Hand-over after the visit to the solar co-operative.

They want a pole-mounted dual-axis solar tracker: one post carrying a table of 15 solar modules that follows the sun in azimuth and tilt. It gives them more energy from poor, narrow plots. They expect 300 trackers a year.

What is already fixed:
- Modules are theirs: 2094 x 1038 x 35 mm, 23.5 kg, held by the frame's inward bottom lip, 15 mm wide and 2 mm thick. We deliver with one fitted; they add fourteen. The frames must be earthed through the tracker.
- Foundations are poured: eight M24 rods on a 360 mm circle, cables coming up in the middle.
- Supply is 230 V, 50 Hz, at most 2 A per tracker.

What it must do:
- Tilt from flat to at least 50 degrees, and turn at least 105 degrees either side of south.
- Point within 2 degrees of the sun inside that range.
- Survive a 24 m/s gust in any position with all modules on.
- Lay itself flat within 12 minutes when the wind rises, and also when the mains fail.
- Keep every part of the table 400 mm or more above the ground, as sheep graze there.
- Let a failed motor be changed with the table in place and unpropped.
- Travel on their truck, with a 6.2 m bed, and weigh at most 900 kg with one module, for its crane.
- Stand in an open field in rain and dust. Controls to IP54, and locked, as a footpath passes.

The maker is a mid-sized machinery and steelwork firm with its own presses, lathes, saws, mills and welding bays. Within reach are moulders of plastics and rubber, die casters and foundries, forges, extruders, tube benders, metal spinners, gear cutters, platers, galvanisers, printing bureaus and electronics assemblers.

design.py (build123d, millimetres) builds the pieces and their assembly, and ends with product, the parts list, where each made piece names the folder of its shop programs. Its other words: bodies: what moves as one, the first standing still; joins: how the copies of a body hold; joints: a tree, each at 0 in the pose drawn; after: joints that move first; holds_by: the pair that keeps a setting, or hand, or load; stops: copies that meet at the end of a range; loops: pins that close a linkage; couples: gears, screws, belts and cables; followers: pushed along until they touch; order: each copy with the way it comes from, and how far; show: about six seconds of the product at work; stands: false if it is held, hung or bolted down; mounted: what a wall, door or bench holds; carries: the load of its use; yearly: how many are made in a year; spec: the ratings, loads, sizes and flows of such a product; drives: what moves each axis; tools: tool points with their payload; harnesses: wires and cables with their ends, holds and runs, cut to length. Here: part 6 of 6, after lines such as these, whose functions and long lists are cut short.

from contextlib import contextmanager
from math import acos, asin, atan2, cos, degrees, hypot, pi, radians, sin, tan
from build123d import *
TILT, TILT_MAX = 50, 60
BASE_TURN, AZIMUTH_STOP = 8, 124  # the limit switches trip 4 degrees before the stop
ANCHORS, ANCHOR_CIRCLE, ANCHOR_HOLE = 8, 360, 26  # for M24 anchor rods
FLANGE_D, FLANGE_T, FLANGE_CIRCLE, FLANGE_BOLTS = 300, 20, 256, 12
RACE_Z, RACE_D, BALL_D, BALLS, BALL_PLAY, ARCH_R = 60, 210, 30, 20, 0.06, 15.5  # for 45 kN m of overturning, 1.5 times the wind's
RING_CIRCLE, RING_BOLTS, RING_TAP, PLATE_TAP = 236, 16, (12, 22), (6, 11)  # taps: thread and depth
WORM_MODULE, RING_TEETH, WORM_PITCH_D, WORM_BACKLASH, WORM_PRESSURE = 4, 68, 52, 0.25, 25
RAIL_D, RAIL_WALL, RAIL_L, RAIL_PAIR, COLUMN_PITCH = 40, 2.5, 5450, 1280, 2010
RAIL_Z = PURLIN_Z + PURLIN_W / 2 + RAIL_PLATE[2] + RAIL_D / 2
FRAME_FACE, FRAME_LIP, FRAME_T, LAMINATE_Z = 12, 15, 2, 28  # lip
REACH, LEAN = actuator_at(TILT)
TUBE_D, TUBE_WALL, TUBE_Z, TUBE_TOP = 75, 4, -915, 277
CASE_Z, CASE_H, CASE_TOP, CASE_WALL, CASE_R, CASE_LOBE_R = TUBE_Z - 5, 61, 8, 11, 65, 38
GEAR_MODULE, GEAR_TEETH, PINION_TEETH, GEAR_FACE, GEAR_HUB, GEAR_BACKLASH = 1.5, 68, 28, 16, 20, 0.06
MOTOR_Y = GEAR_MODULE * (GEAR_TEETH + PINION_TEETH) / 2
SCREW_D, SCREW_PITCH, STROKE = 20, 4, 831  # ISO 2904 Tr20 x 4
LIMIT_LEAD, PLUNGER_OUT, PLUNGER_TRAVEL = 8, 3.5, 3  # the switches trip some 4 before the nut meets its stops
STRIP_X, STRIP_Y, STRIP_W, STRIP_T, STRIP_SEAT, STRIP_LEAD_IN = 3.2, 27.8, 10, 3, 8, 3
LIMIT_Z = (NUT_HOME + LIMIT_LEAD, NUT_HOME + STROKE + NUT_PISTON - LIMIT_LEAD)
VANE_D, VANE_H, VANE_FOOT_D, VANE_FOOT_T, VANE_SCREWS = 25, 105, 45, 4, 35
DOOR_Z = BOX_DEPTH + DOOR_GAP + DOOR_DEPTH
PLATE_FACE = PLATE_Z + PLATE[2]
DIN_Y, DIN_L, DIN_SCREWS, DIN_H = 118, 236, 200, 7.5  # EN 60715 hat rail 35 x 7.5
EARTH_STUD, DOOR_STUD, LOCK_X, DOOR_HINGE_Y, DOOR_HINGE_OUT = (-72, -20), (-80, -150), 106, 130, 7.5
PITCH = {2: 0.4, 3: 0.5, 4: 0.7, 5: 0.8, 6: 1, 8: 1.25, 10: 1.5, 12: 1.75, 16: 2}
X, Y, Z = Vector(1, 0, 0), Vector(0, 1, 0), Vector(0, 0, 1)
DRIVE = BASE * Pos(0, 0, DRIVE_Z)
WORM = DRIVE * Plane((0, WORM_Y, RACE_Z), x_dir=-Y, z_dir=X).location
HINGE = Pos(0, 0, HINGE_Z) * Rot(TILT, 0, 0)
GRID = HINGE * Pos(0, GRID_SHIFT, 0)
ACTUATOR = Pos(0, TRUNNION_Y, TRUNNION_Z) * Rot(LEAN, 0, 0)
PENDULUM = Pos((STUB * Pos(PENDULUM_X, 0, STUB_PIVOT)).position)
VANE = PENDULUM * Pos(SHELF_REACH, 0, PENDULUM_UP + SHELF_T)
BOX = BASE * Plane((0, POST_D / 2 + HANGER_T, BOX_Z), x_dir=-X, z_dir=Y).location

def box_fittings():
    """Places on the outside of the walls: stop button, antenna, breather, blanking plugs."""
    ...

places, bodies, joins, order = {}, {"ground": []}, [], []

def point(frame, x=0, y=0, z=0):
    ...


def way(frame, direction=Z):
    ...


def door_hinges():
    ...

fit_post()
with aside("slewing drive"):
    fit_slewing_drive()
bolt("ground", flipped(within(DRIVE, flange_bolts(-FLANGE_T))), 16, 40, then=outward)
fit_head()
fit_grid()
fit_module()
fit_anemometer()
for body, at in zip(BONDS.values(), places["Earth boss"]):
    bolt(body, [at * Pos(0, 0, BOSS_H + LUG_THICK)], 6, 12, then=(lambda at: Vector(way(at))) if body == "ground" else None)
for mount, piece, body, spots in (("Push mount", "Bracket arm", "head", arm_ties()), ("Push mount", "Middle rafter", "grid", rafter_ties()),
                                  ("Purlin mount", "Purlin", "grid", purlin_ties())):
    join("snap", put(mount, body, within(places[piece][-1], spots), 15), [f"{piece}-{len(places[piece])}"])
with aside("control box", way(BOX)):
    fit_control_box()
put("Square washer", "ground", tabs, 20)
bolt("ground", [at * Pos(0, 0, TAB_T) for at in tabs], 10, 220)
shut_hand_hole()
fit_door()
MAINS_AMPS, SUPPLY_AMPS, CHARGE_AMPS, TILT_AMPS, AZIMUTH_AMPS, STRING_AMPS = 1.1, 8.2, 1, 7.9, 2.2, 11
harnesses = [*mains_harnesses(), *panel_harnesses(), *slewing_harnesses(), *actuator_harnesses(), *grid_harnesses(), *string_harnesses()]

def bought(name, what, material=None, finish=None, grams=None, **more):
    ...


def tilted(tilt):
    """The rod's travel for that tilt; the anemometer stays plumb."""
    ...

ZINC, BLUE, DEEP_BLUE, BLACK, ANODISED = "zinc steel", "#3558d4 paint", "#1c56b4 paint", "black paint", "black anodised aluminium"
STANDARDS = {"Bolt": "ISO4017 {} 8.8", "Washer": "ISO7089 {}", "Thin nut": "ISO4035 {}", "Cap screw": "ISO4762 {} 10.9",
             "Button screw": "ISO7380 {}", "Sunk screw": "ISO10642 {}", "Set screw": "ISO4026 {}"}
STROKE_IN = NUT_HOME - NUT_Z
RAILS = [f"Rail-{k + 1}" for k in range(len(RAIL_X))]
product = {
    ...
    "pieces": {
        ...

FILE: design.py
        **bought("Vent stopper", "sealing plug for galvanising vents, 30", "rubber EPDM", "black rubber", 8),
        **{name: {"bought": standard.format(name.split()[-1]), "finish": ZINC} for kind, standard in STANDARDS.items() for name in places if name.startswith(kind + " M")},
        **{f"Locknut M{d}": {"bought": f"ISO7040 M{d}x{PITCH[d]} class {grade}", "finish": ZINC} for d, grade in ((6, 8), (8, 8), (10, 8), (12, 8), (16, 10))},
        **bought("Bolt M12x55", "ISO4017 M12x55 10.9", finish=ZINC),
    },
    "bodies": bodies,
    "joins": joins,
    "joints": [
        # Each proximity switch enables its direction of the H-bridge, so a flag, a cut lead or a lost supply stops it; the horn stands behind both
        {"name": "azimuth", "type": "hinge", "on": "ground", "moves": "head", "at": point(DRIVE, z=RACE_Z), "axis": [0, 0, 1],
         "range": [BASE_TURN - AZIMUTH_STOP, BASE_TURN + AZIMUTH_STOP]},
        {"name": "worm", "type": "hinge", "on": "ground", "moves": "worm", "at": point(WORM), "axis": way(WORM)},
        {"name": "tilt", "type": "hinge", "on": "head", "moves": "grid", "at": point(HINGE), "axis": [1, 0, 0], "range": [-TILT, TILT_MAX - TILT]},
        {"name": "trunnion", "type": "hinge", "on": "head", "moves": "actuator", "at": point(ACTUATOR), "axis": [1, 0, 0]},
        {"name": "stroke", "type": "slide", "on": "actuator", "moves": "rod", "at": point(ACTUATOR, z=TUBE_TOP), "axis": way(ACTUATOR),
         "range": [STROKE_IN, STROKE_IN + STROKE]},
        {"name": "screw", "type": "hinge", "on": "actuator", "moves": "screw", "at": point(ACTUATOR, z=CASE_Z), "axis": way(ACTUATOR)},
        {"name": "pinion", "type": "hinge", "on": "actuator", "moves": "pinion", "at": point(ACTUATOR, 0, MOTOR_Y, CASE_Z), "axis": way(ACTUATOR)},
        *[{"name": f"{name} limit", "type": "slide", "on": "actuator", "moves": f"{name} plunger", "at": point(ACTUATOR, 0, STRIP_Y - STRIP_W / 2, z),
           "axis": way(ACTUATOR, Y), "range": [0, PLUNGER_TRAVEL]} for name, z in zip(("flat", "steep"), LIMIT_Z)],
        # The pendulum swings freely on its screw; the range is what the tilt asks of it
        {"name": "plumb", "type": "hinge", "on": "grid", "moves": "pendulum", "at": point(PENDULUM), "axis": [1, 0, 0],
         "range": [TILT - TILT_MAX, TILT], "holds_by": "load"},
        {"name": "cups", "type": "hinge", "on": "pendulum", "moves": "cups", "at": point(VANE, z=VANE_H), "axis": [0, 0, 1]},
        {"name": "door", "type": "hinge", "on": "ground", "moves": "door", "at": point(door_hinges()[0]), "axis": [0, 0, -1], "range": [0, 120],
         "after": {"lock": 90}, "holds_by": "hand"},
        {"name": "lock", "type": "hinge", "on": "door", "moves": "lock", "at": point(BOX, LOCK_X, 0, DOOR_Z), "axis": way(BOX), "range": [0, 90],
         "holds_by": ["Lock barrel-1", "Lock core-1"]},
        {"name": "stop", "type": "slide", "on": "ground", "moves": "mushroom", "at": point(BOX * box_fittings()[0]), "axis": way(BOX, X), "range": [0, 4],
         "holds_by": ["Stop button-1", "Stop mushroom-1"]},
    ],
    "stops": [
        *[{"joint": "azimuth", "at": BASE_TURN + side * AZIMUTH_STOP, "between": ["Top plate-1", "Slew housing-1"]} for side in (-1, 1)],
        {"joint": "stroke", "at": STROKE_IN, "between": ["Drive nut-1", "Thrust housing-1"]},
        {"joint": "stroke", "at": STROKE_IN + STROKE, "between": ["Drive nut-1", "Stop collar-1"]},
        {"joint": "door", "at": 120, "between": ["Hinge knuckle-1", "Hinge socket-1"]},
    ],
    "loops": [{"between": ["rod", "grid"], "at": point(ACTUATOR, z=REACH), "axis": [1, 0, 0]}],
    "couples": [
        {"follows": "worm", "drive": "azimuth", "ratio": RING_TEETH, "between": ["Worm-1", "Gear ring-1"]},
        {"follows": "screw", "drive": "stroke", "ratio": -360 / SCREW_PITCH, "between": ["Lead screw-1", "Drive nut-1"]},
        {"follows": "pinion", "drive": "screw", "ratio": -GEAR_TEETH / PINION_TEETH, "between": ["Motor pinion-1", "Screw gear-1"]},
    ],
    "followers": [
        {"joint": "flat limit", "between": ["Limit plunger-1", "Drive nut-1"], "toward": -1},
        {"joint": "steep limit", "between": ["Limit plunger-2", "Drive nut-1"], "toward": -1},
    ],
    "drives": [
        # 120 N m x 68 at 26% through the worm, less 200 N m for the seals; with a lead angle of 4.4 degrees the worm locks itself, and holds a storm's 9.6 kN m
        {"joint": "azimuth", "by": ["Azimuth motor-1", "Azimuth motor shaft-1"], "rated": 1900, "peak": 3000, "speed": 0.15, "brake": False},
        # 22 N m x 68 / 28 on Tr20 x 4 gives 20.9 kN at 25%, and the stow asks 17.5; with a lead angle of 4 degrees the screw locks itself
        {"joint": "stroke", "by": ["Tilt motor-1", "Tilt motor shaft-1"], "rated": 20900, "peak": 24000, "speed": 1.42, "brake": False},
    ],
    "tools": [{"on": "Middle rafter-1", "at": point(GRID, z=RAIL_Z + RAIL_D / 2 + LAMINATE_Z), "payload_kg": 330}],
    "carries": [{"on": RAILS, "newtons": 3240}],
    # Supplies: the site's 230 V, 1.1 A, by "Mains" through breaker and surge protector to the 20 A power supply. Its 24 V, 8.2 A, through
    #   the backup module and the 10 A fuse by "Panel" to J1, and on through the stop button to both motor stages. When the mains fail, the
    #   battery takes over by "Battery", J1's mains-good line falls, and the grid is laid flat on 1.3 of its 3.3 Ah.
    #   The modules' string, 615 V at 11 A and 740 V open, by "String" to the site, whose inverter has its isolator and surge protector.
    # Earth: the mains' PE to the hat rail, its plate and the board's GND, thence by wires to box, door and post, which has the electrode's bolt;
    #   from the post by "Grid" to the head, by "Hinge earth" to the grid, and through the clips' teeth to the modules' frames.
    # Motors: tilt, 7.9 A, on the relay bridge at J2 by "Actuator"; azimuth, 2.2 A, on the H-bridge at J3 by "Azimuth motor".
    #   They never run together: a call to either tilt relay blocks the H-bridge.
    # Inputs: the stroke's limit switches, which carry the relays' coil currents, at J4 by "Actuator" and "Limit switches"; east and west switch
    #   at J5 and J6 by "Azimuth limits"; anemometer at J7 and inclinometer at J8 by "Grid"; satellite antenna at J9 by "Antenna".
    "harnesses": harnesses,
    "mounted": ["Base flange-1"],
    "stands": False,
    "order": order,
    "show": [
        {"move": {"azimuth": 90, **tilted(TILT_MAX), "cups": 360}, "seconds": 1.5},
        {"move": {"azimuth": BASE_TURN, **tilted(25), "cups": 720}, "seconds": 1.5},
        {"move": {"azimuth": -75, **tilted(TILT_MAX), "cups": 1080}, "seconds": 1.5},
        {"move": {**tilted(0), "cups": 2160}, "seconds": 1.5},
        {"move": {"azimuth": 0, **tilted(TILT), "cups": 2520}, "seconds": 1.5},
    ],
    "spec": {
        "grams": 700000,
        "volts": 230, "amps": MAINS_AMPS, "hz": 50, "watts": 240, "ka": 6, "watts_lost": 26, "ip": "IP54",
        "size": [5920, 3690, 5260],
        # Wind of 27 m/s on the face of a full array, shared by the rails
        "loads": [{"on": rail, "newtons": 17500 / len(RAILS), "way": way(GRID, -Z)} for rail in RAILS],
        # That wind a tenth of the chord off the middle, and the weight, in N mm about the hinge: the actuator works against them
        "work": [{"drive": "stroke", "by": "motor", "out": "tilt", "travel": TILT_MAX, "newtons": 11750000, "rated": 20900}],
        "mates": [
            ["Base flange-1", f"PCD {ANCHOR_CIRCLE}"],
            ["Post flange-1", f"PCD {FLANGE_CIRCLE}"],
            ["Spool flange-1", f"PCD {RING_CIRCLE}"],
            ["Hat rail-1", "DIN rail", point(BOX, 0, DIN_Y, PLATE_FACE + DIN_H), way(BOX)],
            ["Circuit breaker-1", "DIN foot", point(places["Circuit breaker"][0]), way(BOX, -Z)],
            ["Control box-1", "22 mm hole", point(places["Stop button"][0]), way(places["Stop button"][0])],
            ["Box floor-1", "gland hole M16", point(places["Breather"][-1]), way(places["Breather"][-1])],
            ["Earth stud-1", "stud M6", point(BOX, *EARTH_STUD, PLATE_FACE), way(BOX)],
        ],
    },
}
